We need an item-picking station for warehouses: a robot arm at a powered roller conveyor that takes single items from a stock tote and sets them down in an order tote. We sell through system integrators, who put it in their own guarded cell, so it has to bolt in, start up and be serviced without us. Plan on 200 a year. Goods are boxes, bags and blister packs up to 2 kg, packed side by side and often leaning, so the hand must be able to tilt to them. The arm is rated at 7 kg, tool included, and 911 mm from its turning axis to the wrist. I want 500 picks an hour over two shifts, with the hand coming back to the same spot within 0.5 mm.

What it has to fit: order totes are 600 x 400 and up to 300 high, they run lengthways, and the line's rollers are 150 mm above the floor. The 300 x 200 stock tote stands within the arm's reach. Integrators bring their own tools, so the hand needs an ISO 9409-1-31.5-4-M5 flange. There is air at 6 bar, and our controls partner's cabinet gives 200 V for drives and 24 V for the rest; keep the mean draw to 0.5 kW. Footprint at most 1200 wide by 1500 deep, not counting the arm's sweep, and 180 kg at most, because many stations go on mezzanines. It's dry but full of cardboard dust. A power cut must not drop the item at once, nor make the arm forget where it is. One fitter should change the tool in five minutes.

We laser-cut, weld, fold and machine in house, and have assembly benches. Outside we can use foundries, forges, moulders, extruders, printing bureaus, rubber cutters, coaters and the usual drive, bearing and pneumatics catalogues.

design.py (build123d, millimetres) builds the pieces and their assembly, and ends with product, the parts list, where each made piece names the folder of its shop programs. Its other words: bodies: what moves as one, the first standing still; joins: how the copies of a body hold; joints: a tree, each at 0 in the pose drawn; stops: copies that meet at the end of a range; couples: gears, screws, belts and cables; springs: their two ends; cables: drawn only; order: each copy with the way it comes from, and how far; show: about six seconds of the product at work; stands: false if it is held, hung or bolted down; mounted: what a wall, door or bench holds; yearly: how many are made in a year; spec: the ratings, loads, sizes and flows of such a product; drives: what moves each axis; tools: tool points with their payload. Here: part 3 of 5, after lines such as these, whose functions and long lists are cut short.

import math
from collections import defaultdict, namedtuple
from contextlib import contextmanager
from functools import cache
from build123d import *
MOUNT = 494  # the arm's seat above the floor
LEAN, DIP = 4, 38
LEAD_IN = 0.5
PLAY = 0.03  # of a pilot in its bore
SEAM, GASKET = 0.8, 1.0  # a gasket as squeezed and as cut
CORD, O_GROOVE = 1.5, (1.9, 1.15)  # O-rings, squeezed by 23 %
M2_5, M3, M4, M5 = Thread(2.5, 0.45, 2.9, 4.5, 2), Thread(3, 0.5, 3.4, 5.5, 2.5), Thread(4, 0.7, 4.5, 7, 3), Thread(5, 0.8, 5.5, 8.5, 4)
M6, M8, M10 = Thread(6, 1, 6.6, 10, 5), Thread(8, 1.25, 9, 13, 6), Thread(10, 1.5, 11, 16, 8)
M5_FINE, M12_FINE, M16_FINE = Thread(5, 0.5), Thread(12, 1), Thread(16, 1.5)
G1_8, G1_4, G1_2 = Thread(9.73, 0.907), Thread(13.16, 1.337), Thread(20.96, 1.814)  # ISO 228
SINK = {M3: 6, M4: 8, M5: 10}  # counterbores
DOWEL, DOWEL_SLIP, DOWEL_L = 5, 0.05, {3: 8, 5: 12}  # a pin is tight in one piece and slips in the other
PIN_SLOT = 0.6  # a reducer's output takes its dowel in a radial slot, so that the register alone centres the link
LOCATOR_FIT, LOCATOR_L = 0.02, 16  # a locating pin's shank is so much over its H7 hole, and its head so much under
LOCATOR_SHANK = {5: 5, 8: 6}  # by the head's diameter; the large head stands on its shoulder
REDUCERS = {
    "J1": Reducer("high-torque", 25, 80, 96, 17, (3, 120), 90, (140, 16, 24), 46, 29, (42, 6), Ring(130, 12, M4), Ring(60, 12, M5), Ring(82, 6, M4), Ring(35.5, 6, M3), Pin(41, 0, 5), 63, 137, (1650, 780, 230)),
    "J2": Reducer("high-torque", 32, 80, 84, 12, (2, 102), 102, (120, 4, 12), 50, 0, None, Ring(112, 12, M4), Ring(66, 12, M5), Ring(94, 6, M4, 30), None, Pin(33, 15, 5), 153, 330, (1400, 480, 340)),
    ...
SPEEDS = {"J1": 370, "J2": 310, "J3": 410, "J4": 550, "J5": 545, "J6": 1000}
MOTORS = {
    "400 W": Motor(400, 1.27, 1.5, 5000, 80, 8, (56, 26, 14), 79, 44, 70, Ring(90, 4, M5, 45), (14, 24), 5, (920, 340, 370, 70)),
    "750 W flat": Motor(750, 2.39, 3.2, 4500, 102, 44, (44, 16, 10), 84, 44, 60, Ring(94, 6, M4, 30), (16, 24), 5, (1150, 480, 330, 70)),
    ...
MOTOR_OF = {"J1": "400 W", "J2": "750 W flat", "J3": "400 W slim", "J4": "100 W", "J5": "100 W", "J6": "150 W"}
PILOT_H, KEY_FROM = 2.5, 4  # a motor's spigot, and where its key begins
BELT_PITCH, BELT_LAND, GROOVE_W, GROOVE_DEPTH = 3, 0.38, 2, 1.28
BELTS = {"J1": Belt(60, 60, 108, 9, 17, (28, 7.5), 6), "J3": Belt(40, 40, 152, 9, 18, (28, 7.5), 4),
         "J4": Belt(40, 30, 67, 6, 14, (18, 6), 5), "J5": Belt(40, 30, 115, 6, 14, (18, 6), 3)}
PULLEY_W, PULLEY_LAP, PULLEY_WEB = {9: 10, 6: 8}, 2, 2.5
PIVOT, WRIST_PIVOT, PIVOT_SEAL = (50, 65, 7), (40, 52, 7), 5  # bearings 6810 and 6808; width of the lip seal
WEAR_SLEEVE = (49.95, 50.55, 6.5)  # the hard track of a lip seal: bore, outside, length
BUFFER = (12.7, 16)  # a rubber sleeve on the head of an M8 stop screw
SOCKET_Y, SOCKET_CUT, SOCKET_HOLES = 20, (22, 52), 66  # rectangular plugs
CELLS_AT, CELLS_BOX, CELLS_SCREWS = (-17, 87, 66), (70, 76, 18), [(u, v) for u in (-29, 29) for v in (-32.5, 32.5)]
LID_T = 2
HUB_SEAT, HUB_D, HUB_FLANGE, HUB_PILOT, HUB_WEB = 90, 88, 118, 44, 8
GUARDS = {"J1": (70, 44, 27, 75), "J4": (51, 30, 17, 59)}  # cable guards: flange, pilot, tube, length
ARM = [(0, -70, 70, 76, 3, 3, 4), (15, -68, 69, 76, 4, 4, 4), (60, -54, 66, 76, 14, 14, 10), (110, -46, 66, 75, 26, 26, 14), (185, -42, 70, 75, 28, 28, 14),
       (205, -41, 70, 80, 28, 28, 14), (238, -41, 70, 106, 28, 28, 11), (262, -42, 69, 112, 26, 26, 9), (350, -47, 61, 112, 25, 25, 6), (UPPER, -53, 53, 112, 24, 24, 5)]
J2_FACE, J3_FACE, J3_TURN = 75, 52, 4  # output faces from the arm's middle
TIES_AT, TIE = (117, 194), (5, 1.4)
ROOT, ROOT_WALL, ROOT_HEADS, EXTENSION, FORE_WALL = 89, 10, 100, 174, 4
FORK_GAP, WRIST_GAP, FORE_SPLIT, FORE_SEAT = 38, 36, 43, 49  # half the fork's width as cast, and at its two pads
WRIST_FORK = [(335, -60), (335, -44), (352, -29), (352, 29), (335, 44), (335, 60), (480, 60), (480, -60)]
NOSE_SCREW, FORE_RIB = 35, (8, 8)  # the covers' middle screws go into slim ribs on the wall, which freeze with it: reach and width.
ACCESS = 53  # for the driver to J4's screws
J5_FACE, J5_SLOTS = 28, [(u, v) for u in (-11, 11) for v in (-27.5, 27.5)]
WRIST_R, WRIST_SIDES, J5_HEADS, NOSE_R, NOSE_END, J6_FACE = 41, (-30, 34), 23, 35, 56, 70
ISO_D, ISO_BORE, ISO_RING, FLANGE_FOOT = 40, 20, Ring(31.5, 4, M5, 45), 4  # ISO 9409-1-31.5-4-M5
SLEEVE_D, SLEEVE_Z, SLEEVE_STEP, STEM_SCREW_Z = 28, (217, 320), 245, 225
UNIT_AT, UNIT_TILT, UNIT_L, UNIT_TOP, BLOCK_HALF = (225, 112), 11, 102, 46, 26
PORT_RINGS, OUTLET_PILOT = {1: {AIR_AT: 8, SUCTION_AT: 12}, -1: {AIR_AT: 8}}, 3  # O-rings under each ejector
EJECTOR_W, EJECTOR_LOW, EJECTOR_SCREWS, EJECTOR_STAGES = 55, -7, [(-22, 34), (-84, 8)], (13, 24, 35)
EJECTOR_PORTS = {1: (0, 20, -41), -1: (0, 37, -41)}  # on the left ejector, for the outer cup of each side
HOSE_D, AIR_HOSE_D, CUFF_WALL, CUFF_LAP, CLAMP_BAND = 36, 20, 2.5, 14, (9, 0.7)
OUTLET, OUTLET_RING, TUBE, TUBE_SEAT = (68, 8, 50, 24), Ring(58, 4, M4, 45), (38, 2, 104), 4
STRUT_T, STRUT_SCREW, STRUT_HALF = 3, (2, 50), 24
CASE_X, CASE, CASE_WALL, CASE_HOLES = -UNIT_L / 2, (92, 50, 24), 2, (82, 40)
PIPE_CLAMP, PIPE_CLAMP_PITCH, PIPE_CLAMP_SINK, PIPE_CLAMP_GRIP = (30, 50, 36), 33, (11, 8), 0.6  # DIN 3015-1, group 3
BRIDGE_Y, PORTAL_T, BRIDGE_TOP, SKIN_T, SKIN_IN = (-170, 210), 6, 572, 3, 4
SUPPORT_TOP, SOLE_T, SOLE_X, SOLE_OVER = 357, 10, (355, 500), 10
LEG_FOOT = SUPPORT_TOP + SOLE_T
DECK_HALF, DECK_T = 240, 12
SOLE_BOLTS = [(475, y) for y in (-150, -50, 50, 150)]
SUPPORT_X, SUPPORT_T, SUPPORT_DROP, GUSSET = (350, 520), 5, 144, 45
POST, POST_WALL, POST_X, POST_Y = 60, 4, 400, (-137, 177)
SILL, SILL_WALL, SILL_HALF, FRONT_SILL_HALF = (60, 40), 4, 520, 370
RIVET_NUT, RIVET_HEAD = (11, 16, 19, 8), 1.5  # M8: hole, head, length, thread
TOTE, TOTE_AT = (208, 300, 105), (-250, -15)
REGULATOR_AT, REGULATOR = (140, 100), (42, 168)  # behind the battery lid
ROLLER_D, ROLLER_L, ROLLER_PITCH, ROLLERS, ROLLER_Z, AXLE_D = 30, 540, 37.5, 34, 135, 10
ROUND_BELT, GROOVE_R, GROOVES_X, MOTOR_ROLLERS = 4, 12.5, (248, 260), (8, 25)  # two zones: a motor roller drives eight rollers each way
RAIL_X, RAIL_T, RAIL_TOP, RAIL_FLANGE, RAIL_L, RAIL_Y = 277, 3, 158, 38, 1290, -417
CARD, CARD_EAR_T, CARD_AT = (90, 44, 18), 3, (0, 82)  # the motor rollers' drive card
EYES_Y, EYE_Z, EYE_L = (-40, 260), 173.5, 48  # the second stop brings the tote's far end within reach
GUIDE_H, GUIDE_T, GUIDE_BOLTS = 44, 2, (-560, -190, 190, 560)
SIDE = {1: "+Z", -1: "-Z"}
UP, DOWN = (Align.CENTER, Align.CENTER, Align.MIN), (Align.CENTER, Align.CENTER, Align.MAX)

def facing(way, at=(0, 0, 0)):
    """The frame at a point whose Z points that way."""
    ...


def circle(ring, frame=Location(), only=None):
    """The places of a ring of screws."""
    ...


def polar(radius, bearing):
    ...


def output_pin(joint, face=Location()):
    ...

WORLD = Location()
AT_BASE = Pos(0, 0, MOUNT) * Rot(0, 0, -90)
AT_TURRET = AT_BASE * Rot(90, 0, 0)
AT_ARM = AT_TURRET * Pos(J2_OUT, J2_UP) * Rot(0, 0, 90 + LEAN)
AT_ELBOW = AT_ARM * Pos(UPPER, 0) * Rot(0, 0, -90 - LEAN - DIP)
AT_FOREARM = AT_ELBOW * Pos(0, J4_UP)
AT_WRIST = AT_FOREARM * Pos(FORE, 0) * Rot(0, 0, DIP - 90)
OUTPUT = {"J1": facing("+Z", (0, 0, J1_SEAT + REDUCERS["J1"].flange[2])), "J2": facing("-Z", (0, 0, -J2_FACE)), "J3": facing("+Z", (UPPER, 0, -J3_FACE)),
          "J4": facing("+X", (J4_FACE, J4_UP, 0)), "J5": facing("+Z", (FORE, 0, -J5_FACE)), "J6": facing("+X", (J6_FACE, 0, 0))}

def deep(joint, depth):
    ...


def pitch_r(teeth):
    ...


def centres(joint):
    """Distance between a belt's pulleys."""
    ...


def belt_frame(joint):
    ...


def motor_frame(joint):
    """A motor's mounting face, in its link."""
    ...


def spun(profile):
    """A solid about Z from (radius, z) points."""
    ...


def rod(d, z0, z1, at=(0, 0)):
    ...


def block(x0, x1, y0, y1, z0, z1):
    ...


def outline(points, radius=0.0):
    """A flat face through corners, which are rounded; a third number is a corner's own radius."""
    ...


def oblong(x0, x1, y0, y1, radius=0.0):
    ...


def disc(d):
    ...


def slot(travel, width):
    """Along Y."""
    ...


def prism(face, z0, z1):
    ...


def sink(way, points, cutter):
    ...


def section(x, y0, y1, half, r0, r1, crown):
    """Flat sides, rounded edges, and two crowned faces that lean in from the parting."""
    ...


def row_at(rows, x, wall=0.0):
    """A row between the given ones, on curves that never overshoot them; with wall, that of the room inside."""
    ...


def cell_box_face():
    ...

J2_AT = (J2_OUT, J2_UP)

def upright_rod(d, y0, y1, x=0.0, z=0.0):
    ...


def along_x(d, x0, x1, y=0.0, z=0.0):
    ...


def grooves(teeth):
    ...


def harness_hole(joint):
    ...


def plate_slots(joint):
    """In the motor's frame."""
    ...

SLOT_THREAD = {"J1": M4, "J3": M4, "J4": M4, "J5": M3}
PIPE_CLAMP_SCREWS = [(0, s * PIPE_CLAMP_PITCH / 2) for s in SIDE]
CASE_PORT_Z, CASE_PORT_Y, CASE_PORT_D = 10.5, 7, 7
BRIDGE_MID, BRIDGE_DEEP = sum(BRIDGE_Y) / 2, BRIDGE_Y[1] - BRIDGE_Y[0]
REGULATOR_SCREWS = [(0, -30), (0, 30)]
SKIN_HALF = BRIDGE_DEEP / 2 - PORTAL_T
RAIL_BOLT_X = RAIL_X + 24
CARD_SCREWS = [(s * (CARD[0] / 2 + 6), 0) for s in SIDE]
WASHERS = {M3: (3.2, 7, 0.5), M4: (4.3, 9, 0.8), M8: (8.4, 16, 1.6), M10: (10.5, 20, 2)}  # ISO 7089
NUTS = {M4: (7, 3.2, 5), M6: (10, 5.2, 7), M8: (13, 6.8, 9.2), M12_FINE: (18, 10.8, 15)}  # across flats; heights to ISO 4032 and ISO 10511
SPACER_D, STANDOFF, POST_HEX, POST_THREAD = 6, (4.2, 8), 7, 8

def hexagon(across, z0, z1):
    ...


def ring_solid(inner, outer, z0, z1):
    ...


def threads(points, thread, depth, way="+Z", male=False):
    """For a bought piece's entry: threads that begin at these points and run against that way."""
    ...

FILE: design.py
@cache
def make_seal_bolt():
    with BuildPart() as bolt:
        add([hexagon(8, 0, 3.5), spun([(0, -6), (1.9, -6), (M5.d / 2, -5.4), (M5.d / 2, 0), (0, 0)])])
    return bolt.part


@cache
def make_motor_post(length):
    undercut = 1.5 * M4.pitch
    with BuildPart() as post:
        Cylinder(0.59 * POST_HEX, length, align=UP)
        chamfer(post.edges().filter_by(GeomType.CIRCLE), 0.08 * POST_HEX)
        with BuildSketch():
            RegularPolygon(POST_HEX / 2, 6, major_radius=False, rotation=30)
        extrude(amount=length, mode=Mode.INTERSECT)
        with Locations((0, 0, length)):
            Cylinder(M4.d / 2, POST_THREAD, align=DOWN, mode=Mode.SUBTRACT)
        Cylinder(M4.d / 2 - 0.65 * M4.pitch, undercut, align=DOWN)
        with Locations((0, 0, -undercut)):
            Cylinder(M4.d / 2, POST_THREAD - undercut, align=DOWN)
        chamfer(post.edges().group_by(Axis.Z)[0], 0.6 * M4.pitch)
    return post.part


@cache
def make_nut(thread, height):
    with BuildPart() as nut:
        add(hexagon(NUTS[thread][0], 0, height))
        Hole(thread.d / 2)
    return nut.part


@cache
def make_lock_nut(thread):
    across, height, top = NUTS[thread]
    with BuildPart() as nut:
        add([make_nut(thread, height), spun([(thread.d / 2, height), (0.47 * across, height), (0.47 * across, top - 0.6), (0.4 * across, top), (thread.d / 2, top)])])
    return nut.part


@cache
def make_rivet_nut():
    """The collar that folds behind the wall is left off"""
    hole, head, length, threaded = RIVET_NUT
    with BuildPart() as nut:
        add(spun([(4.5, RIVET_HEAD), (4.5, threaded - length), (M8.d / 2, threaded - length), (M8.d / 2, -length), (hole / 2 - 0.4, -length), (hole / 2, 0.4 - length),
                  (hole / 2, 0), (head / 2, 0), (head / 2, RIVET_HEAD)]))
    return nut.part


@cache
def make_o_ring(bore):
    with BuildPart() as ring:
        Torus((bore + CORD) / 2, CORD / 2)
    return ring.part


@cache
def make_neck_tie(x):
    width, thick = TIE
    def band(grown):
        return Solid.make_loft([section(*row_at(ARM, x + s * width / 2, -grown)) for s in (-1, 1)], ruled=True)
    rear = row_at(ARM, x)[2]
    with BuildPart() as tie:
        add([band(thick), block(x - 4, x + 4, rear, rear + 4.5, -4, 4)])
        add([band(0.05), block(x - 5, x + 5, rear - 1, rear + 0.4, -4, 4) - block(x - width / 2, x + width / 2, 0, 100, -9, 9)], mode=Mode.SUBTRACT)
    return tie.part


# ------------------------------------------------------------------ bought: reducers, Z = 0 on the output face
RUN = 0.05  # between the parts of a unit
OUTPUT_RECESS, REAR_RECESS = {"J2": (HUB_PILOT, 3), "J6": (ISO_BORE, 2)}, {joint: MOTORS[MOTOR_OF[joint]].pilot for joint in ("J2", "J6")}
DRAW_SCREW = {"J2": (M5, 12, 3), "J6": (M2_5, 8, 2)}  # holds a wave generator on its motor's shaft: thread, length, web


def sunk(profile):
    return spun([(r, -depth) for r, depth in profile])


def race(r, gap):
    """The crossed roller track, from the front."""
    ro, middle, v = r.output / 2 + gap, (r.nose[0] + r.race) / 2, min((r.race - r.nose[0]) / 2 - 0.5, 5)
    return [(ro, middle - v), (ro + v, middle), (ro, middle + v), (ro, r.race + gap), (1.2 * r.size + gap, r.race + gap)]


def journal(joint):
    """The input's radius where it leaves the housing."""
    return REDUCERS[joint].stub[0] / 2 if joint in BELTS else MOTORS[MOTOR_OF[joint]].shaft[0]


@cache
def make_reducer_housing(joint):
    r = REDUCERS[joint]
    body, (flange, front, back), inner = r.body / 2, r.flange, journal(joint) + RUN
    step, nose = r.nose[0], r.nose[1] / 2
    seat = [] if back == r.rear else [(body + O_GROOVE[0], back), (body + O_GROOVE[0], back - O_GROOVE[1]), (body, back - O_GROOVE[1]), (body, r.rear - LEAD_IN), (body - LEAD_IN, r.rear)]
    with BuildPart() as housing:
        add(sunk([(r.output / 2 + RUN, step), *race(r, RUN), (1.2 * r.size + RUN, r.rear - 4), (inner, r.rear - 4), (inner, r.rear),
                  *seat[::-1], (flange / 2, back), (flange / 2, front), *[(nose, front), (nose, step)] * (step < front)]))
        sink("+Z", circle(r.fixing), rod(r.fixing.thread.clear, -back, -front))
        if r.back:
            sink("+Z", circle(r.back, Pos(0, 0, -r.rear)), rod(r.back.thread.d, 0, 2.25 * r.back.thread.d))
        if joint in REAR_RECESS:
            add(rod(REAR_RECESS[joint], -r.rear, PILOT_H + 0.2 - r.rear), mode=Mode.SUBTRACT)
        if joint == "J5":
            add(rod(12, -back, -front, (NOSE_SCREW, 0)) - rod(r.body, -back, -front), mode=Mode.SUBTRACT)  # clears a boss of the cover
    return housing.part


@cache
def make_reducer_output(joint):
    """The inner race with its flexspline."""
    r = REDUCERS[joint]
    ro, cup, rim = r.output / 2, 1.2 * r.size, r.rear - 4.2
    bore = r.bore / 2 + 2 + RUN if r.bore else DRAW_SCREW[joint][0].head
    with BuildPart() as output:
        add(sunk([(bore, 0), (ro - LEAD_IN, 0), (ro, LEAD_IN), *race(r, 0), (cup, rim), (cup - 0.6, rim), (cup - 0.6, r.race), (bore, r.race)]))
        sink("+Z", circle(r.carrying), rod(r.carrying.thread.d, 0.7 - r.race, 0))
        sink("+Z", output_pin(joint), Rot(0, 0, r.pin.bearing + 90) * prism(slot(PIN_SLOT, r.pin.d + PLAY), -DOWEL_L[r.pin.d] / 2 - 0.5, 0))
        if joint in OUTPUT_RECESS:
            add(rod(OUTPUT_RECESS[joint][0], -OUTPUT_RECESS[joint][1], 0), mode=Mode.SUBTRACT)
    return output.part


def shaft_tip(joint):
    """Depth of a direct motor's shaft end under the output face."""
    return REDUCERS[joint].rear - MOTORS[MOTOR_OF[joint]].shaft[1]


def keyway(motor, z0, z1, room=0.0):
    return block(0, motor.shaft[0] / 2 + 0.4 * motor.key + room, -motor.key / 2, motor.key / 2, z0, z1)


@cache
def make_wave_generator(joint):
    r, motor = REDUCERS[joint], MOTORS[MOTOR_OF[joint]]
    hub, cam, back = journal(joint), 1.2 * r.size - 0.7, r.rear - 4 - RUN
    lobe = [(hub, back - 0.3 * r.size), (cam, back - 0.3 * r.size), (cam, back), (hub, back)]
    with BuildPart() as generator:
        if joint in BELTS:
            end, bore = r.rear + r.stub[1], r.bore / 2
            add(sunk([(bore, 1), (bore + 2, 1), (bore + 2, r.race + RUN), (hub, r.race + RUN), *lobe, (hub, end), (bore, end)]))
            sink("+Z", circle(r.turning, Pos(0, 0, -end)), rod(M3.d, 0, 6.5))
        else:
            (screw, _, web), tip, end = DRAW_SCREW[joint], shaft_tip(joint), r.rear - PILOT_H - 0.5
            add(sunk([(screw.clear / 2, tip - web), (hub, tip - web), *lobe, (hub, end), (hub / 2, end), (hub / 2, tip), (screw.clear / 2, tip)]))
            add(keyway(motor, -end, -tip, 0.2), mode=Mode.SUBTRACT)
    return generator.part


# ------------------------------------------------------------------ bought: servo motors, Z = 0 on the mounting face
FLAT, PLUG, PLUG_PITCH = 0.5, (7, 2), 9  # a shaft's flat; a motor's sockets, across and high


def end_shield(motor):
    return min(motor.flange, 8)


@cache
def make_stator(kind):
    """A flat motor is round, and its screws pass through the whole stator."""
    m = MOTORS[kind]
    length, drum, rim = m.parts[0], 0.55 * m.side, disc(m.fixing.pcd + 2 * m.fixing.thread.d)
    with BuildPart() as stator:
        extrude(rim if m.flange == length else (oblong(-m.side / 2, m.side / 2, -m.side / 2, m.side / 2) & rim).face(), -m.flange)
        add([rod(m.pilot, 0, PILOT_H), rod(m.shell, -length, 0)])
        add([rod(m.shaft[0] + 2 * RUN, -length, PILOT_H), rod(drum + 0.6, 4 - length, -end_shield(m))], mode=Mode.SUBTRACT)
        sink("+Z", circle(m.fixing), rod(m.fixing.thread.clear, -m.flange, 0))
    return stator.part

@cache
def make_rotor(kind):
    """Shaft, magnets, brake disc and code disc."""
    m = MOTORS[kind]
    (length, brake, cap), (d, reach) = m.parts, m.shaft
    with BuildPart() as rotor:
        add([rod(d, -length - brake - cap / 2, reach), rod(0.55 * m.side, 4 + RUN - length, -end_shield(m) - RUN),
             rod(0.7 * m.side, -length - 5, -length - 2), rod(m.cap - 8, -length - brake - cap / 2, 1 - length - brake - cap / 2)])
        if m.key:
            add(keyway(m, KEY_FROM, reach - 1))
        else:
            add(block(d / 2 - FLAT, d, -d, d, PILOT_H + 0.5, reach), mode=Mode.SUBTRACT)
        for joint, (screw, deep_in, _) in DRAW_SCREW.items():
            if MOTOR_OF[joint] == kind:
                add(rod(screw.d, reach - deep_in, reach), mode=Mode.SUBTRACT)
    return rotor.part


def plug_z(motor, encoder):
    return -motor.parts[0] - motor.parts[1] / 2 + (0.5 - encoder) * PLUG_PITCH


@cache
def make_brake(kind):
    """Spring-applied; it carries the keyed sockets of the power and encoder leads."""
    m = MOTORS[kind]
    length, brake, _ = m.parts
    with BuildPart() as housing:
        add(rod(m.shell, -length - brake, -length))
        for encoder in (0, 1):
            with Locations((m.shell / 2, 0, plug_z(m, encoder))):
                Box(2 * PLUG[1], PLUG[0], PLUG[0])
        add([rod(m.shaft[0] + 1, -length - brake, -length), rod(0.7 * m.side + 1, -length - 5.2, -length - 1.8)], mode=Mode.SUBTRACT)
    return housing.part


@cache
def make_encoder(kind):
    m = MOTORS[kind]
    end, front = -sum(m.parts), -sum(m.parts[:2])
    with BuildPart() as cap:
        add(spun([(0, end), (m.cap / 2 - 1.5, end), (m.cap / 2, end + 1.5), (m.cap / 2, front), (m.cap / 2 - 2, front), (m.cap / 2 - 2, end + 3), (0, end + 3)]))
    return cap.part


# ------------------------------------------------------------------ bought: belts, pulleys, bearings
PULLEY_RIM = {9: (10.3, 1.2, M5), 6: (7.3, 1, M3)}  # by belt width: face, flange, set screw
BELT_BACK, BELT_TOOTH = 0.8, [(0.35, 1.15), (0.65, 0.94), (0.88, 0.55), (1.1, 0)]


def pulley_foot(joint):
    """The hub's end above the motor's face."""
    b = BELTS[joint]
    face, flange, _ = PULLEY_RIM[b.width]
    return b.rise - face / 2 - flange - b.hub[1]


def set_screw_tip(joint):
    m = MOTORS[MOTOR_OF[joint]]
    return m.shaft[0] / 2 + (0.4 * m.key if m.key else -FLAT)


@cache
def make_motor_pulley(joint):
    b, m = BELTS[joint], MOTORS[MOTOR_OF[joint]]
    (face, flange, screw), (hub, low), tips = PULLEY_RIM[b.width], b.hub, 2 * (pitch_r(b.driver) - BELT_LAND)
    top = low + face + 2 * flange
    with BuildPart() as pulley:
        add([rod(hub, 0, low), rod(tips + 4, low, low + flange), rod(tips, low + flange, top - flange), rod(tips + 4, top - flange, top)])
        add([prism(g, low + flange, top - flange) for g in grooves(b.driver)], mode=Mode.SUBTRACT)
        add([rod(m.shaft[0], 0, top), along_x(screw.d, 0, hub, 0, low / 2)], mode=Mode.SUBTRACT)
        if m.key:
            add(keyway(m, 0, top, 0.2), mode=Mode.SUBTRACT)
    return pulley.part


@cache
def make_belt(joint):
    """The reducer's pulley turns about the origin, the motor's further along X."""
    b, c = BELTS[joint], centres(joint)
    r1, r2 = pitch_r(b.driven), pitch_r(b.driver)
    slope = math.asin((r1 - r2) / c)
    wrap, run = r1 * (math.pi / 2 + slope), c * math.cos(slope)

    def point(s, h):
        """So far along the pitch line from the far side of the large pulley, and so far outside it."""
        side, s = math.copysign(1, s), abs(s)
        if s < wrap:
            return -(r1 + h) * math.cos(s / r1), side * (r1 + h) * math.sin(s / r1)
        if s < wrap + run:
            return (r1 + h) * math.sin(slope) + (s - wrap) * math.cos(slope), side * ((r1 + h) * math.cos(slope) - (s - wrap) * math.sin(slope))
        turn = math.pi / 2 - slope - (s - wrap - run) / r2
        return c + (r2 + h) * math.cos(turn), side * (r2 + h) * math.sin(turn)

    half = b.teeth * BELT_PITCH / 2
    tooth = [(-u, depth) for u, depth in BELT_TOOTH[::-1]] + BELT_TOOTH
    inside = [point((k * BELT_PITCH + u + half) % (2 * half) - half, -BELT_LAND - depth) for k in range(b.teeth) for u, depth in tooth]
    a, e = point(wrap, BELT_BACK), point(wrap + run, BELT_BACK)
    with BuildPart() as belt:
        with BuildLine() as back:
            Line(a, e)
            ThreePointArc(e, point(half, BELT_BACK), (e[0], -e[1]))
            Line((e[0], -e[1]), (a[0], -a[1]))
            ThreePointArc((a[0], -a[1]), point(0, BELT_BACK), a)
        extrude(Face(back.wire(), [Wire.make_polygon(inside)]), b.width / 2, dir=(0, 0, 1), both=True)
    return belt.part


def ball_d(size):
    return (size[1] - size[0]) / 4


@cache
def make_bearing_ring(size, outer):
    pitch, ball = (size[0] + size[1]) / 2, ball_d(size)
    with BuildPart() as ring:
        add(ring_solid(*((pitch + 0.6 * ball, size[1]) if outer else (size[0], pitch - 0.6 * ball)), 0, size[2]))
        chamfer(ring.edges().filter_by(GeomType.CIRCLE), 0.3)
        with Locations((0, 0, size[2] / 2)):
            Torus(pitch / 2, ball / 2 + 0.02, mode=Mode.SUBTRACT)
    return ring.part


@cache
def make_bearing_balls(size):
    pitch, ball = (size[0] + size[1]) / 2, ball_d(size)
    with BuildPart() as balls:
        add(ring_solid(pitch - 0.35 * ball, pitch + 0.35 * ball, size[2] / 2 - 0.2 * ball, size[2] / 2 + 0.6 * ball))
        with Locations((0, 0, size[2] / 2)), PolarLocations(pitch / 2, 20):
            Sphere(ball / 2)
    return balls.part


@cache
def make_lip_seal():
    """Its air side lies on Z = 0."""
    r, h, w = PIVOT[0] / 2, (PIVOT[1] - PIVOT[0]) / 2, PIVOT_SEAL
    with BuildPart() as seal:
        add(spun([(r + u * h, v * w) for u, v in [(0.93, 0), (1, 0.1), (1, 0.9), (0.93, 1), (0.72, 1), (0.72, 0.28), (0.3, 0.28), (0.3, 0.95), (0.16, 0.95), (0, 0.72), (0.15, 0.28), (0.16, 0)]]))
    return seal.part


WRIST_SEAL = (REDUCERS["J5"].body, 2 * WRIST_R, WRIST_GAP + WRIST_SIDES[0])  # the black ring beside the wrist
SEAL_STRETCH, PLUG_BARB, PLUG_X = 0.025, 0.4, WRIST_FORK[2][0]
CASE_GROMMET = (CASE_PORT_D, CASE_WALL, 4.2)  # hole, wall, bore
PLATE_GROMMETS = {joint: (harness_hole(joint), BELTS[joint].plate, GUARDS[joint][2]) for joint in GUARDS}


@cache
def make_wrist_seal():
    """Stretched over the reducer; its lip runs on the wrist's side, and is drawn pressed back by 1 mm, as fitted."""
    bore, rim, width = round(WRIST_SEAL[0] * (1 - SEAL_STRETCH), 1) / 2, WRIST_SEAL[1] / 2, WRIST_SEAL[2]
    with BuildPart() as seal:
        add(spun([(bore, 0), (rim, 0), (rim, width - 1.5), (rim - 4, width - 1.5), (rim - 5, width), (rim - 6, width), (rim - 7.5, width - 2), (bore, width - 2)]))
    return seal.part


@cache
def make_access_plug():
    r, wall = ACCESS / 2, FORE_WALL + 1.1
    with BuildPart() as plug:
        add(spun([(0, 1.2), (r + 1, 1.2), (r + 1.5, 0), (r, 0), (r, -wall), (r + PLUG_BARB, -wall - 0.4), (r - 0.5, -wall - 3), (r - 1.2, -wall - 3), (r - 1.2, -0.3), (0, -0.3)]))
    return plug.part


@cache
def make_grommet(hole, wall, bore):
    with BuildPart() as grommet:
        add([rod(round(1.03 * hole, 1), -wall - 1, 0), rod(hole + 3, 0, 2)])
        Hole(bore / 2)
    return grommet.part


# ------------------------------------------------------------------ bought: electrics
SOCKET_FLANGE, SOCKET_TAIL, CELL = (30, 76, 4), 14, (14.3, 50.3)
CELL_BAY = 14.7  # IEC 60086 R6
CELL_ROW = [(k - 1.5) * (CELL_BAY + 0.8) for k in range(4)]
TOOL_PLUG_H, SENSOR_L, SENSOR_NUT = 14, 26, 5.5
SENSOR_FACE = SLEEVE_D / 2 - SENSOR_NUT


@cache
def make_panel_socket():
    width, length, thick = SOCKET_FLANGE
    with BuildPart() as socket:
        extrude(oblong(-width / 2, width / 2, -length / 2, length / 2, 5), thick)
        extrude(oblong(-13.5, 13.5, -28.5, 28.5, 4), 20)
        with BuildSketch():
            RectangleRounded(SOCKET_CUT[0] - 0.6, SOCKET_CUT[1] - 0.6, 2)
        extrude(amount=-SOCKET_TAIL)
        add([prism(outline([(-11, -26), (11, -26), (11, 22), (7, 26), (-11, 26)]), 12, 20)], mode=Mode.SUBTRACT)  # keyed by one corner
        sink("+Z", [(x, 4.5 * k - 18, 12) for x in (-6, 0, 6) for k in range(9)], rod(2, -6, 0))
        sink("+Z", [(0, s * SOCKET_HOLES / 2, 0) for s in SIDE], rod(M4.clear, 0, thick))
    return socket.part


LUG_HOLE = 4.3  # hole in the palm
LUG_B = 8  # palm width
LUG_T = 1.6  # palm thickness
LUG_L = 18  # length overall
LUG_TUBE = 4.2  # tube diameter
LUG_INNER = 2.6  # tube bore
LUG_BARREL = 7  # tube length for the crimp


@cache
def make_earth_lug():
    end = LUG_L - LUG_B / 2
    with BuildPart() as lug:
        with BuildSketch():
            Circle(LUG_B / 2)
            with Locations((LUG_B / 4, 0)):
                Rectangle(LUG_B / 2 + 0.2, LUG_B)
            Circle(LUG_HOLE / 2, mode=Mode.SUBTRACT)
        extrude(amount=LUG_T)
        with BuildSketch(Plane.YZ.offset(LUG_B / 2)):  # the flat palm opens into the tube
            with Locations((0, LUG_T / 2)):
                RectangleRounded(LUG_B, LUG_T, 0.2 * LUG_T)
        with BuildSketch(Plane.YZ.offset(end - LUG_BARREL)):
            with Locations((0, LUG_TUBE / 2)):
                RectangleRounded(LUG_TUBE, LUG_TUBE, LUG_TUBE / 2 - 0.02)  # as good as round
        loft()
        with BuildSketch(Plane.YZ.offset(end - LUG_BARREL)):
            with Locations((0, LUG_TUBE / 2)):
                Circle(LUG_TUBE / 2)
        extrude(amount=LUG_BARREL)
        with BuildSketch(Plane.YZ.offset(end)):
            with Locations((0, LUG_TUBE / 2)):
                Circle(LUG_INNER / 2)
        extrude(amount=-LUG_BARREL, mode=Mode.SUBTRACT)
        with Locations((end - LUG_BARREL + 1.3, 0, LUG_TUBE)):
            Cylinder(0.8, LUG_TUBE, mode=Mode.SUBTRACT)  # to see that the wire is home
    return lug.part


@cache
def make_battery_case():
    with BuildPart() as case:
        extrude(cell_box_face(), CELLS_BOX[2])
        with Locations(*[(0, y, CELLS_BOX[2]) for y in CELL_ROW]):
            Box(CELL[1], CELL_BAY, CELL_BAY, align=DOWN, mode=Mode.SUBTRACT)
    return case.part


@cache
def make_battery_lid():
    with BuildPart() as lid:
        extrude(cell_box_face(), LID_T)
    return lid.part


@cache
def make_cell():
    r, length = CELL[0] / 2, CELL[1]
    with BuildPart() as cell:
        add(spun([(0, 0), (r - 0.4, 0), (r, 0.5), (r, length - 1.7), (r - 0.4, length - 1.2), (2.55, length - 1.2), (2.55, length), (0, length)]))
    return cell.part


@cache
def make_tool_socket():
    with BuildPart() as socket:
        add([hexagon(19, 0, 4), rod(M16_FINE.d, -10, 0)])
        add(rod(12, -5, 4), mode=Mode.SUBTRACT)
    return socket.part


@cache
def make_tool_plug():
    """Angled; its lead leaves along X."""
    with BuildPart() as plug:
        add([rod(12, -4, 4), rod(15, 4, TOOL_PLUG_H + 6), along_x(10, 0, 22, 0, TOOL_PLUG_H)])
    return plug.part


@cache
def make_sensor():
    """Its face lies on Z = 0."""
    with BuildPart() as sensor:
        add([rod(M5_FINE.d, 0, SENSOR_L), hexagon(7, SENSOR_NUT, SENSOR_NUT + 2.5)])
    return sensor.part


# ------------------------------------------------------------------ bought: air and vacuum; ports to ISO 228
FITTING_H, ELBOW_AXIS, ELBOW_REACH, PORT_L, TUBE_D = 21, 15, 23.5, 6, 8
TAILS = {G1_4: (17, 13, 9, 30), G1_2: (32, 25, 12, 34)}  # hexagon, barb, thread's length, length
REGULATOR_PORT, VALVE_Z = 116, 48  # the hose leaves the regulator above the battery lid


@cache
def make_push_in_fitting():
    with BuildPart() as fitting:
        add([rod(G1_8.d, -PORT_L, 0), hexagon(14, 0, 5), rod(13.8, 5, FITTING_H - 2.5), rod(12, FITTING_H - 2.5, FITTING_H)])
        add([rod(6, -PORT_L, FITTING_H), rod(TUBE_D + 0.2, 2.5, FITTING_H)], mode=Mode.SUBTRACT)
    return fitting.part


@cache
def make_push_in_elbow():
    with BuildPart() as elbow:
        add([rod(G1_8.d, -PORT_L, 0), hexagon(13, 0, 5), rod(12.5, 5, ELBOW_AXIS), along_x(15, -7, ELBOW_REACH - 2.5, 0, ELBOW_AXIS), along_x(12, 0, ELBOW_REACH, 0, ELBOW_AXIS)])
        add([rod(5.6, -PORT_L, ELBOW_AXIS), along_x(TUBE_D + 0.2, -3.5, ELBOW_REACH, 0, ELBOW_AXIS)], mode=Mode.SUBTRACT)
    return elbow.part


@cache
def make_hose_tail(port):
    across, barb, reach, length = TAILS[port]
    teeth = [p for z in (length - 18, length - 12, length - 6) for p in ((barb / 2 - 0.4, z), (barb / 2 + 0.4, z))]
    with BuildPart() as tail:
        add([rod(port.d, -reach, 0), hexagon(across, 0, 7), spun([(0, 7), (barb / 2 - 0.4, 7), *teeth, (barb / 2 - 0.8, length), (0, length)])])
        add(rod(port.d - 5, -reach, length), mode=Mode.SUBTRACT)
    return tail.part


CUFFS = {"Outlet": (TUBE[0] - 0.4, 30, (10, 23)), "Tail": (TAILS[G1_2][1] + 0.2, 22, (14,))}  # bore, length on the stub, and the clamps' places there


@cache
def make_cuff(name):
    """Z = 0 at the stub's tip; the hose leaves along Z."""
    bore, grip, hose = CUFFS[name][0] / 2, CUFFS[name][1], HOSE_D / 2 + 0.1
    with BuildPart() as cuff:
        add(spun([(bore, -grip), (bore + CUFF_WALL, -grip), (bore + CUFF_WALL, -5), (hose + CUFF_WALL, -1), (hose + CUFF_WALL, CUFF_LAP), (hose, CUFF_LAP), (hose, 1), (bore, 1)]))
    return cuff.part


@cache
def make_hose_clamp(d):
    """Drawn tight on a diameter, with its worm behind."""
    (width, thick), r = CLAMP_BAND, d / 2 - 0.1
    with BuildPart() as clamp:
        add([rod(2 * (r + thick), -width / 2, width / 2), upright_rod(7, -9, 9, -r - 3.5), facing("+Y", (-r - 3.5, 0, 0)) * hexagon(6, 9, 13)])
        add(rod(2 * r, -width, width), mode=Mode.SUBTRACT)
    return clamp.part


@cache
def make_hose_band():
    with BuildPart() as band:
        add([rod(AIR_HOSE_D + 1.6, -6, 6), block(AIR_HOSE_D / 2 - 1, AIR_HOSE_D / 2 + 3, -4, 4, -7, 7)])
        Hole(AIR_HOSE_D / 2 - 0.2)
    return band.part


PIPE_CLAMP_HALF = (PIPE_CLAMP[2] - PIPE_CLAMP_GRIP) / 2


@cache
def make_pipe_clamp_half():
    """It stands on Z = 0, with its bore along X. Two halves that are drawn shut squeeze the hose."""
    width, length, height = PIPE_CLAMP
    with BuildPart() as half:
        extrude(oblong(-width / 2, width / 2, -length / 2, length / 2, 3), PIPE_CLAMP_HALF)
        add(along_x(AIR_HOSE_D, -width, width, 0, height / 2), mode=Mode.SUBTRACT)
        for d, depth in (PIPE_CLAMP_SINK, (M6.clear, height)):
            add([rod(d, 0, depth, p) for p in PIPE_CLAMP_SCREWS], mode=Mode.SUBTRACT)
    return half.part


@cache
def make_screw_plug():
    with BuildPart() as plug:
        add([rod(G1_8.d, -PORT_L, 0), rod(14, 0, 3)])
        add(hexagon(5, -2, 3), mode=Mode.SUBTRACT)
    return plug.part


CUP_HEX, CUP_POST = 5, (8, 6)


@cache
def make_cup_fitting():
    """Screws in against Z; the cup hangs along Z."""
    with BuildPart() as fitting:
        add([rod(G1_8.d, -PORT_L, 0), hexagon(14, 0, CUP_HEX), rod(CUP_POST[0], CUP_HEX, CUP_HEX + CUP_POST[1])])
        Hole(1.75)
    return fitting.part


@cache
def make_cup(size):
    (d, height), neck, top = size, CUP_POST[0] / 2 + 2, CUP_HEX + CUP_POST[1]
    fold = (height - CUP_POST[1]) / 2.6
    outside = [(neck, CUP_HEX), (neck, top)]
    for z in (top, top + fold):
        outside += [(0.46 * d, z + 0.4 * fold), (0.46 * d, z + 0.6 * fold), (neck + 0.12 * d, z + fold)]
    outside.append((d / 2, CUP_HEX + height))
    with BuildPart() as cup:
        add(spun(outside + [(r - 2, z) for r, z in outside[::-1]]))
    return cup.part


EJECTOR_SEAT = BLOCK_HALF + EJECTOR_W - 5


def ejector_ports(side):
    return list(EJECTOR_PORTS.values()) if side < 0 else []


def strut_holes(side, x):
    return [(x, STRUT_SCREW[0], side * STRUT_SCREW[1])]


@cache
def make_ejector(side):
    """Multi-stage, with filter, non-return valve and vacuum switch. The 24 V valve on top is open without current, and blows off as it shuts:
    the cups keep their hold when the power fails, and for some seconds when the air does."""
    inner, outer = side * BLOCK_HALF, side * (BLOCK_HALF + EJECTOR_W)
    with BuildPart() as ejector:
        add(block(-UNIT_L, 0, EJECTOR_LOW, UNIT_TOP, inner, outer))
        fillet(ejector.edges().filter_by(Axis.X).group_by(Axis.Z)[-1 if side > 0 else 0], 4)
        add(block(CASE_X - 14, CASE_X + 14, UNIT_TOP, UNIT_TOP + 15, side * VALVE_Z, side * (VALVE_Z + 18)))
        add([rod(M4.clear, inner, outer, p) for p in EJECTOR_SCREWS] + [rod(SINK[M4], side * EJECTOR_SEAT, outer, p) for p in EJECTOR_SCREWS], mode=Mode.SUBTRACT)
        add([rod(d - 2, inner, inner + side * 20, p) for p, d in PORT_RINGS[side].items()] + [along_x(G1_8.d, -9, 0, *p[1:]) for p in ejector_ports(side)], mode=Mode.SUBTRACT)
        seams = [block(-UNIT_L, 0, y, y + 0.8, inner + side * 25 * (side < 0), outer) - block(0.5 - UNIT_L, -0.5, y, y + 0.8, inner, outer - side * 0.5) for y in EJECTOR_STAGES]
        add(seams, mode=Mode.SUBTRACT)
        add([Pos(*p) * ring_solid(d, d + 2 * O_GROOVE[0], inner, inner + side * O_GROOVE[1]) for p, d in PORT_RINGS[side].items()], mode=Mode.SUBTRACT)
        add([along_x(M5.d, x, x + 11, *strut_holes(side, 0)[0][1:]) for x in (-UNIT_L, -11)], mode=Mode.SUBTRACT)
        add([block(-UNIT_L, 2 - UNIT_L, y, y + 2, inner + side * 10, outer - side * 10) for y in range(20, 40, 4)], mode=Mode.SUBTRACT)
    return ejector.part


@cache
def make_regulator():
    across, height = REGULATOR
    r = across / 2
    with BuildPart() as regulator:
        extrude((oblong(-r, r, -38, 38, 5) - [Pos(*p) * disc(M5.clear) for p in REGULATOR_SCREWS]).face(), 4)
        add(spun([(0, 4), (r - 1, 4), (r - 1, REGULATOR_PORT + r), (r - 6, REGULATOR_PORT + r + 6), (r - 3, REGULATOR_PORT + r + 8), (r - 4, height - 2), (r - 6, height), (0, height)]))
        add(prism(oblong(-r, r, -r, r, 4), REGULATOR_PORT - r, REGULATOR_PORT + r))
        add([upright_rod(G1_4.d, y, y + 11, 0, REGULATOR_PORT) for y in (-r, r - 11)], mode=Mode.SUBTRACT)
    return regulator.part


# ------------------------------------------------------------------ bought: conveyor and tote
@cache
def make_roller_tube():
    """With its bearing caps and two belt grooves, about X."""
    r, end, bore = ROLLER_D / 2, ROLLER_L / 2, AXLE_D / 2 + RUN
    with BuildPart() as tube:
        add(facing("+X") * spun([(bore, -end), (r - 0.5, -end), (r, 0.5 - end), (r, end - 0.5), (r - 0.5, end), (bore, end), (bore, end - 32), (r - 1.2, end - 32), (r - 1.2, 12 - end), (bore, 12 - end)]))
        for x in GROOVES_X:
            with Locations(facing("+X", (x, 0, 0))):
                Torus(GROOVE_R, ROUND_BELT / 2, mode=Mode.SUBTRACT)
                add(ring_solid(2 * GROOVE_R, ROLLER_D + 1, -ROUND_BELT / 2, ROUND_BELT / 2), mode=Mode.SUBTRACT)
    return tube.part


STUD_END, AXLE_TAP = RAIL_X + RAIL_T + 7, 15


@cache
def make_roller_axle(motor=False):
    """An idler's axle is tapped at both ends, and drops in between the rails; a motor roller's has studs."""
    with BuildPart() as axle:
        add([along_x(AXLE_D, -RAIL_X, RAIL_X), *(along_x(AXLE_D + 3, s * (ROLLER_L / 2 + 0.1), s * RAIL_X) for s in SIDE)])
        if motor:
            add([along_x(ROLLER_D - 3.4, -200, 20), along_x(M8.d, -STUD_END, STUD_END)])
        else:
            add([along_x(M6.d, s * (RAIL_X - AXLE_TAP), s * RAIL_X) for s in SIDE], mode=Mode.SUBTRACT)
    return axle.part


EYE_NOSE = GUIDE_T + 7


@cache
def make_photo_eye():
    """Its hexagon bears on Z = 0, and it looks against Z."""
    with BuildPart() as eye:
        add([rod(M12_FINE.d, -EYE_NOSE, EYE_L - EYE_NOSE), hexagon(17, 0, 4)])
    return eye.part


@cache
def make_drive_card():
    length, width, height = CARD
    with BuildPart() as card:
        extrude(oblong(-length / 2, length / 2, -width / 2, width / 2, 3), height)
        extrude((oblong(-length / 2 - 12, length / 2 + 12, -7, 7, 3) - [Pos(*p) * disc(M4.clear) for p in CARD_SCREWS]).face(), CARD_EAR_T)
    return card.part


@cache
def make_round_belt():
    """As fitted, a tenth longer than it is sold."""
    with BuildPart() as belt:
        with BuildLine(Plane.YZ) as middle:
            Line((0, GROOVE_R), (ROLLER_PITCH, GROOVE_R))
            ThreePointArc((ROLLER_PITCH, GROOVE_R), (ROLLER_PITCH + GROOVE_R, 0), (ROLLER_PITCH, -GROOVE_R))
            Line((ROLLER_PITCH, -GROOVE_R), (0, -GROOVE_R))
            ThreePointArc((0, -GROOVE_R), (-GROOVE_R, 0), (0, GROOVE_R))
        with BuildSketch(Plane((0, 0, GROOVE_R), z_dir=(0, 1, 0))):
            Circle(ROUND_BELT / 2)
        sweep(path=middle.wire())
    return belt.part


@cache
def make_tote():
    width, length, height = TOTE
    def plan(inset):
        return oblong(inset - width / 2, width / 2 - inset, inset - length / 2, length / 2 - inset, 14 - inset / 2)
    with BuildPart() as tote:
        loft([plan(12), Pos(0, 0, height) * plan(6)])
        add(prism(plan(0), height - 12, height))
        loft([Pos(0, 0, 2.5) * plan(14.2), Pos(0, 0, height) * plan(8.2)], mode=Mode.SUBTRACT)
    return tote.part


# ------------------------------------------------------------------ placing, in the order of assembly
PIECES, PLACES, BODIES, JOINS, JOINTS, COUPLES, DRIVES, ORDER = {}, defaultdict(list), defaultdict(list), [], [], [], [], []
OPEN = [ORDER]  # the groups that are being built, innermost last
FLIP = Rot(180, 0, 0)
YELLOW, DARK, PALE = "#f2d018 paint", "#3a3b3d paint", "#d8d6cc paint"
CAST, BAR, SHEET, STEEL, NBR = "aluminium A356", "aluminium 6061-T6", "aluminium 5052-H32", "mild steel S235", "rubber NBR"


def made(name, material, finish, folder=None, **words):
    PIECES[name] = {"folder": folder or name.lower().replace(",", "").replace(" ", "_"), "material": material, "finish": finish, **words}
    return name


def bought(name, sold_as, material=None, finish=None, grams=None, **words):
    PIECES[name] = {"bought": sold_as, **{k: v for k, v in dict(material=material, finish=finish, grams=grams, **words).items() if v}}
    return name


def rounded(vector):
    return [round(v, 5) + 0.0 for v in vector]


def heading(frame):
    return rounded(frame.z_axis.direction)


def lay(name, body, *places):
    """Copies of a piece on a body; gives their names."""
    names = [f"{name}-{len(PLACES[name]) + k + 1}" for k in range(len(places))]
    PLACES[name] += places
    BODIES[body] += names
    return names


def step(copies, way=None, travel=60, **words):
    """They come from the side that the frame's Z points to."""
    OPEN[-1].append({"put": copies, **({"from": heading(way), "travel": travel} if way else {}), **words})
    return copies[0]


def put(name, body, place, way=None, travel=60, **words):
    return step(lay(name, body, place), way, travel, **words)


@contextmanager
def group(name, way, travel):
    OPEN.append([])
    yield
    ORDER.append({"group": name, "steps": OPEN.pop()})
    step(["@" + name], way, travel)


def join(how, first, *others):
    JOINS.extend([first, other, how] for other in others)


def screws(body, thread, length, frame, points, lock=True, washer=False, clear=5):
    """Cap screws that bear on the frame's XY plane; the thread lock also seals holes that go through."""
    size, seats = f"M{thread.d}x{length}", [frame * Pos(*p) for p in points]
    if washer:
        step(lay(bought(f"Washer M{thread.d}", f"ISO7089 M{thread.d}"), body, *seats), frame, 10)
        seats = [seat * Pos(0, 0, WASHERS[thread][2]) for seat in seats]
    name = bought(f"Cap screw {size}" + ", thread lock" * lock, f"ISO4762 {size}", finish="blackened steel")
    return step(lay(name, body, *seats), frame, length + clear)


def bolts(thread, length, frame, points, grip, washer=False, aside=None):
    """Through thin steel, into lock nuts; aside: the way out for a nut that sits in a channel."""
    screws("frame", thread, length, frame, points, lock=False, washer=washer)
    nuts = lay(bought(f"Lock nut M{thread.d}", f"ISO10511 M{thread.d}"), "frame", *[frame * Pos(*p, -grip) * FLIP for p in points])
    if aside:
        step(nuts, path=[rounded(frame.z_axis.direction * -length), aside])
    else:
        step(nuts, frame * FLIP, length)


def ring_screws(body, ring, length, frame, clear=5):
    screws(body, ring.thread, length, frame, circle(ring), clear=clear)


def set_screw(body, thread, length, tip):
    size = f"M{thread.d}x{length}"
    put(bought(f"Set screw {size}, thread lock", f"ISO4026 {size}"), body, tip * Pos(0, 0, length), tip, length + 8)


def hinge(name, on, moves, frame, **words):
    JOINTS.append({"name": name, "type": "hinge", "on": on, "moves": moves, "at": rounded(frame.position), "axis": heading(frame), **words})


def sealed_cover(body, seat, gasket_name, name, place):
    """seat: the frame of the machined face, in which the gasket is drawn."""
    put(made(gasket_name, NBR, "black rubber"), body, seat * Pos(0, 0, (SEAM - GASKET) / 2), seat)
    return put(name, body, place, seat)


# Each axis: the link that holds its reducer and motor, that link's frame, the link on the output, its range as it stands, and the motor's sockets' bearing
# The ranges are the bare arm's, and end in the controller; J1 and J3 meet their buffered stop screws 2 degrees further on.
# With vacuum unit, tool and hoses on, the controller keeps J3 under 180 from the upper arm's square, J5 between 125 down and 10 up, and J4 and J6 within 100.
# A lost zero is found again: J1 and J3 against their stops, J2 and J4 with a level on the forearm's pad, J5 and J6 with a level on the flange and the tool's head.
Drive = namedtuple("Drive", "holder frame carried range sockets")
AXES = {"J1": Drive("frame", AT_BASE, "turret", (-170, 170), 180),
        "J2": Drive("upper arm", AT_ARM, "turret", (-100 + LEAN, 145 + LEAN), 0),
        "J3": Drive("upper arm", AT_ARM, "elbow", (-70 + LEAN + DIP, 213 + LEAN + DIP), 0),
        "J4": Drive("elbow", AT_ELBOW, "forearm", (-190, 190), -90),
        "J5": Drive("forearm", AT_FOREARM, "wrist", (-125 + 90 - DIP, 125 + 90 - DIP), 0),
        "J6": Drive("wrist", AT_WRIST, "flange", (-360, 360), 90)}


def at_depth(joint, depth=0.0):
    return AXES[joint].frame * deep(joint, depth)


def at_input(joint, depth):
    """Turned so that the pulley's grooves meet the belt's teeth."""
    return at_depth(joint, depth) * Rot(0, 0, -J3_TURN * (joint == "J3"))


def at_output(joint):
    """The output face, turned with the link that it carries."""
    return {"J2": AT_TURRET * facing("-Z", (*J2_AT, -J2_FACE)), "J3": AT_ELBOW * Pos(0, 0, -J3_FACE), "J5": AT_WRIST * Pos(0, 0, -J5_FACE)}.get(joint, at_depth(joint))


def at_motor(joint):
    return AXES[joint].frame * motor_frame(joint)


def fit_reducer(joint, way=None, travel=70):
    r, axis, face = REDUCERS[joint], AXES[joint], at_depth(joint)
    sold_as = f"strain wave reducer, {r.series} {'hollow' if r.bore else 'keyed'} unit {r.size} x {r.rear}, {r.ratio} to 1, {r.rated} N m mean, sealed, with crossed roller bearing"
    rear = threads(circle(r.back, Pos(0, 0, -r.rear)), r.back.thread, 2.25 * r.back.thread.d, "-Z") if r.back else []
    turning = threads(circle(r.turning, Pos(0, 0, -r.rear - r.stub[1])), M3, 6.5, "-Z") if r.turning else []
    housing = lay(bought(f"{joint} reducer housing", sold_as, "alloy steel", "blackened steel", r.grams[0], threads=rear), axis.holder, face)
    output = lay(bought(f"{joint} reducer output", sold_as, "bearing steel", "bright steel", r.grams[1], threads=threads(circle(r.carrying), r.carrying.thread, r.race - 0.7)), axis.carried, at_output(joint))
    generator = lay(bought(f"{joint} wave generator", sold_as, "alloy steel", "bright steel", r.grams[2], threads=turning), f"{joint} input", at_input(joint, 0))
    step(housing + output + generator, way, travel)
    links = (axis.carried, axis.holder) if joint == "J2" else (axis.holder, axis.carried)
    hinge(joint, *links, face, range=list(axis.range), **({"after": {"J3": LEAN + DIP}} if joint == "J4" else {}))  # the vacuum unit passes the upper arm once the elbow is square
    hinge(f"{joint} input", axis.holder, f"{joint} input", face)
    COUPLES.append({"follows": f"{joint} input", "drive": joint, "ratio": r.ratio if joint == "J2" else -r.ratio, "between": generator + output, "unit": True})


def fit_o_ring(joint, way):
    r = REDUCERS[joint]
    put(bought(f"{joint} O-ring", f"ORING {r.body}x{CORD}"), AXES[joint].holder, at_depth(joint, r.flange[2] - O_GROOVE[1] / 2), way)


def seat_reducer(joint, length):
    """From the output's side, on its O-ring."""
    r, face = REDUCERS[joint], at_depth(joint)
    fit_o_ring(joint, face)
    fit_reducer(joint, face)
    ring_screws(AXES[joint].holder, r.fixing, length, at_depth(joint, r.flange[1]))


def pin_output(joint, link, way=None):
    """The dowel that is pressed into a link, and clocks it on its reducer."""
    d, face = REDUCERS[joint].pin.d, at_output(joint)
    size = f"{d}x{DOWEL_L[d]}"
    join("press", link, put(bought(f"Dowel {size}", f"ISO2338 {size}"), AXES[joint].carried, face * Pos(*polar(*REDUCERS[joint].pin[:2]), -DOWEL_L[d] / 2), way or face * FLIP, 15))


def locate(piece, body, face, d, first, second=None):
    """A round pin, and a diamond pin that stands across the line to it."""
    for kind, at in [("Round", first)] + [("Diamond", second)] * bool(second):
        name = bought(f"{kind} pin {d}", f"{kind.lower()} locating pin {d} x {LOCATOR_L}, shank {LOCATOR_SHANK[d]} p6, head g6, hardened", "steel", "steel", round(0.006 * d * LOCATOR_SHANK[d] * LOCATOR_L, 1))
        turn = math.degrees(math.atan2(at[1] - first[1], at[0] - first[0]))
        join("press", piece, put(name, body, face * Pos(*at[:2]) * Rot(0, 0, turn), face, 20))


def fit_stop(body, seat):
    screw = screws(body, M8, 14, seat, [(0, 0)])
    name = bought("Stop buffer", f"polyurethane sleeve {BUFFER[0]} x {BUFFER[1]} x {M8.d}, 90 Shore A", "polyurethane rubber", "black rubber", 0.7)
    join("press", screw, put(name, body, seat, seat, 12))


def fit_wear_sleeve(journal, body, place, way):
    name = bought("Wear sleeve", "shaft wear sleeve for a {:.0f} mm shaft, {} long, hardened stainless, ground".format(*WEAR_SLEEVE[::2]), "stainless steel", "ground steel", 2.4)
    join("press", journal, put(name, body, place, way, 25))


def rotor_frame(joint):
    """A belt with an odd number of teeth meets the motor's pulley half a tooth on."""
    return at_motor(joint) * Rot(0, 0, 180 / BELTS[joint].driver * (BELTS[joint].teeth % 2) if joint in BELTS else 0)


def fit_motor(joint, length):
    kind, axis, face = MOTOR_OF[joint], AXES[joint], at_motor(joint)
    m, r = MOTORS[kind], REDUCERS[joint]
    sold_as = f"AC servo motor {kind} 200 V, {m.torque} N m, {m.top} rpm at most, with 24 V brake {m.hold} N m and absolute encoder"
    tapped_end = threads([(0, 0, m.shaft[1])], *DRAW_SCREW[joint][:2]) if joint in DRAW_SCREW else []
    stator = lay(bought(f"Servo {kind} stator", sold_as, "aluminium, steel and copper", "black paint", m.grams[0]), axis.holder, face)
    rotor = lay(bought(f"Servo {kind} rotor", sold_as, "steel", "bright steel", m.grams[1], threads=tapped_end), f"{joint} motor" if joint in BELTS else f"{joint} input", rotor_frame(joint))
    brake = lay(bought(f"Servo {kind} brake", sold_as, "steel", "dark grey paint", m.grams[2]), axis.holder, face * Rot(0, 0, axis.sockets))
    encoder = lay(bought(f"Servo {kind} encoder", sold_as, "PBT", "#c0281e plastic", m.grams[3]), axis.holder, face)
    step(stator + rotor + brake + encoder, face * FLIP, 90)
    ring_screws(axis.holder, m.fixing, length, face * Pos(0, 0, -m.flange) * FLIP)
    DRIVES.append({"joint": joint, "by": stator + rotor, "rated": r.rated, "peak": r.peak, "speed": SPEEDS[joint], "brake": True})
    if joint in DRAW_SCREW:
        thread, reach, web = DRAW_SCREW[joint]
        screws(f"{joint} input", thread, reach, at_depth(joint, shaft_tip(joint) - web), [(0, 0)])

def fit_belt_drive(joint, motor_screw, plate_screw, set_length):
    r, b, m, axis, face = REDUCERS[joint], BELTS[joint], MOTORS[MOTOR_OF[joint]], AXES[joint], at_motor(joint)
    end, outside = at_input(joint, r.rear + r.stub[1]), at_depth(joint) * FLIP
    large = put(made(f"Pulley {b.driven}T {b.width} mm", BAR, "aluminium"), f"{joint} input", end, outside, 20)
    ring_screws(f"{joint} input", r.turning, 8, end * Pos(0, 0, -PULLEY_WEB) * FLIP)
    if joint in GUARDS:
        gap = round((deep(joint, r.rear).position - motor_frame(joint).position).dot(OUTPUT[joint].z_axis.direction) - b.plate)
        ends = threads([(0, 0, -1.5 * M4.pitch)], M4, POST_THREAD - 1.5 * M4.pitch, male=True) + threads([(0, 0, gap)], M4, POST_THREAD)
        name = bought(f"Motor post M4x{gap}", f"male-female hexagon standoff M4 x {gap} + {POST_THREAD}, {POST_HEX} across flats, brass", "brass", "nickel", round(0.36 * gap, 1), threads=ends)
        step(lay(name, axis.holder, *[face * Pos(*p, b.plate + gap) * FLIP for p in plate_slots(joint)]), outside, 30)
    name = bought(f"{joint} belt", f"timing belt HTD 3M, 3 mm pitch, {b.width} wide, endless, {b.teeth * BELT_PITCH} long", "rubber", "black rubber", round(b.teeth * b.width / 150, 1), flexible=True)

    def hang_belt():  # endless: the motor's pulley is tipped into it with the plate slid in
        return put(name, axis.holder, axis.frame * belt_frame(joint), in_place="wound")

    belt = hang_belt() if joint in GUARDS else None
    with group(f"{joint} motor unit", outside, 150):
        plate = put(made(f"{joint} motor plate", *((SHEET, "aluminium") if joint == "J4" else (STEEL, "zinc steel"))), axis.holder, face)
        if joint in GUARDS:
            sold_as = "push-in cable grommet for a {} mm hole, wall {} mm, bore {} mm, EPDM".format(*PLATE_GROMMETS[joint])
            join("press", plate, put(bought(f"{joint} harness grommet", sold_as, "rubber", "black rubber", round(b.plate * harness_hole(joint) / 80, 1)), axis.holder, face * Pos(-centres(joint), 0) * FLIP, face * FLIP, 12))
        fit_motor(joint, motor_screw)
        hub, (_, _, thread) = rotor_frame(joint) * Pos(0, 0, pulley_foot(joint)), PULLEY_RIM[b.width]
        pulley = bought(f"Motor pulley {b.driver}T", f"timing pulley HTD 3M, {b.driver} teeth, {b.width} mm belt, bore {m.shaft[0]}", "aluminium 6061", "aluminium", round(b.driver ** 2 * b.width / 330),
                      threads=threads([(b.hub[0] / 2, 0, b.hub[1] / 2)], thread, (b.hub[0] - m.shaft[0]) / 2, "+X"))
        with group(f"{joint} motor pulley", face, 30):
            small = put(pulley, f"{joint} motor", hub)
            set_screw(f"{joint} motor", thread, set_length, hub * facing("+X", (set_screw_tip(joint), 0, b.hub[1] / 2)))
    belt = belt or hang_belt()
    screws(axis.holder, SLOT_THREAD[joint], plate_screw, face * (FLIP if joint in GUARDS else Pos(0, 0, b.plate)), plate_slots(joint), washer=True)
    hinge(f"{joint} motor", axis.holder, f"{joint} motor", face)
    COUPLES.append({"follows": f"{joint} motor", "drive": f"{joint} input", "between": [small, large], "belt": belt})


def fit_bearing(size, housing, body, shaft_body, place, way):
    code, sold_as = f"Bearing 68{size[0] // 5:02d}", "thin section ball bearing {} x {} x {}, radial, sealed, clearance C3".format(*size)
    outer = lay(bought(f"{code} outer ring", sold_as, "bearing steel", "ground steel", round(0.47 * size[0])), body, place)
    balls = lay(bought(f"{code} balls", sold_as, "steel balls in a brass cage", "brass", round(0.14 * size[0])), body, place)
    inner = lay(bought(f"{code} inner ring", sold_as, "bearing steel", "ground steel", round(0.41 * size[0])), shaft_body, place)
    step(outer + balls + inner, way, 25)
    join("press", housing, *outer)


def fit_lip_seal(housing, air_side):
    name = bought("Lip seal", f"rotary shaft seal {PIVOT[0]} x {PIVOT[1]} x {PIVOT_SEAL}, type A, NBR", "rubber", "black rubber", 11)
    join("press", housing, put(name, "upper arm", air_side * FLIP, air_side, 20))


def erect_frame():
    """Sills, posts and supports are one weldment, the bridge another."""
    hands = [WORLD, Rot(0, 0, 180)]
    sills = []
    with group("stand", None, 0):
        supports = lay(made("Side support", STEEL, PALE), "frame", *[Pos(0, BRIDGE_MID, SUPPORT_TOP) * hand * Rot(0, 0, -90) for hand in hands])
        step(supports)
        for y in POST_Y:
            posts = lay(made("Post", STEEL, DARK), "frame", *[Pos(s * POST_X, y, SILL[1]) * Rot(0, 0, 90) for s in SIDE])
            step(posts, FLIP, 40)
            sills.append(put(made("Sill", STEEL, DARK), "frame", facing("+X", (0, y, SILL[1] / 2)), FLIP, 40))
            for post, support in zip(posts, supports):
                join("weld", post, support, sills[-1])
    front = lay(made("Front sill", STEEL, DARK), "frame", *[facing("+X", (0, 2 * RAIL_Y - y, SILL[1] / 2)) for y in POST_Y])
    step(front, WORLD)
    name = bought("Rivet nut", "blind rivet nut M8, flat head, sheet 3-5.5, steel", "zinc steel", "zinc steel", 7.3, threads=threads([(0, 0, RIVET_NUT[3] - RIVET_NUT[2])], M8, RIVET_NUT[3]))
    for sill, y in zip(sills + front, [*POST_Y, *[2 * RAIL_Y - y for y in POST_Y]]):
        nuts = lay(name, "frame", *[Pos(s * RAIL_BOLT_X, y, SILL[1]) for s in SIDE])
        step(nuts, WORLD, 25)
        join("crimp", sill, *nuts)
    erect_conveyor([Pos(0, RAIL_Y) * hand for hand in hands])
    across = [Pos(0, BRIDGE_MID) * hand for hand in hands]
    with group("bridge", WORLD, 60):
        deck = put(made("Deck", STEEL, PALE), "frame", Pos(0, 0, MOUNT - DECK_T))
        beams, legs = [], []
        for name, hand in zip(("Front beam", "Rear beam"), across):
            upright = hand * Pos(0, -SKIN_HALF) * Rot(90, 0, 0)
            beams.append(put(made(name, STEEL, PALE), "frame", upright, WORLD))
            legs.append(lay(made("Portal plate", STEEL, PALE), "frame", upright, upright * Pos(0, 0, PORTAL_T) * Rot(0, 180, 0)))
            step(legs[-1], FLIP, 100)
            join("weld", beams[-1], deck, *legs[-1])
        for name, way in (("Outer skin", WORLD), ("Inner skin", FLIP), ("Sole plate", FLIP)):
            copies = lay(made(name, STEEL, PALE), "frame", *[hand * Pos(0, 0, SUPPORT_TOP * (name == "Sole plate")) for hand in across])
            step(copies, way, 220)
            for k, copy in enumerate(copies):
                join("weld", copy, legs[0][k], legs[1][1 - k])
        join("weld", put(made("Tote shelf", STEEL, PALE), "frame", Pos(0, 0, BRIDGE_TOP), WORLD), *beams)
    for s in SIDE:
        bolts(M8, 30, Pos(0, BRIDGE_MID, LEG_FOOT), [(s * x, y) for x, y in SOLE_BOLTS], SOLE_T + SUPPORT_T, washer=True, aside=[s * 80, 0, 0])
    return sills + front
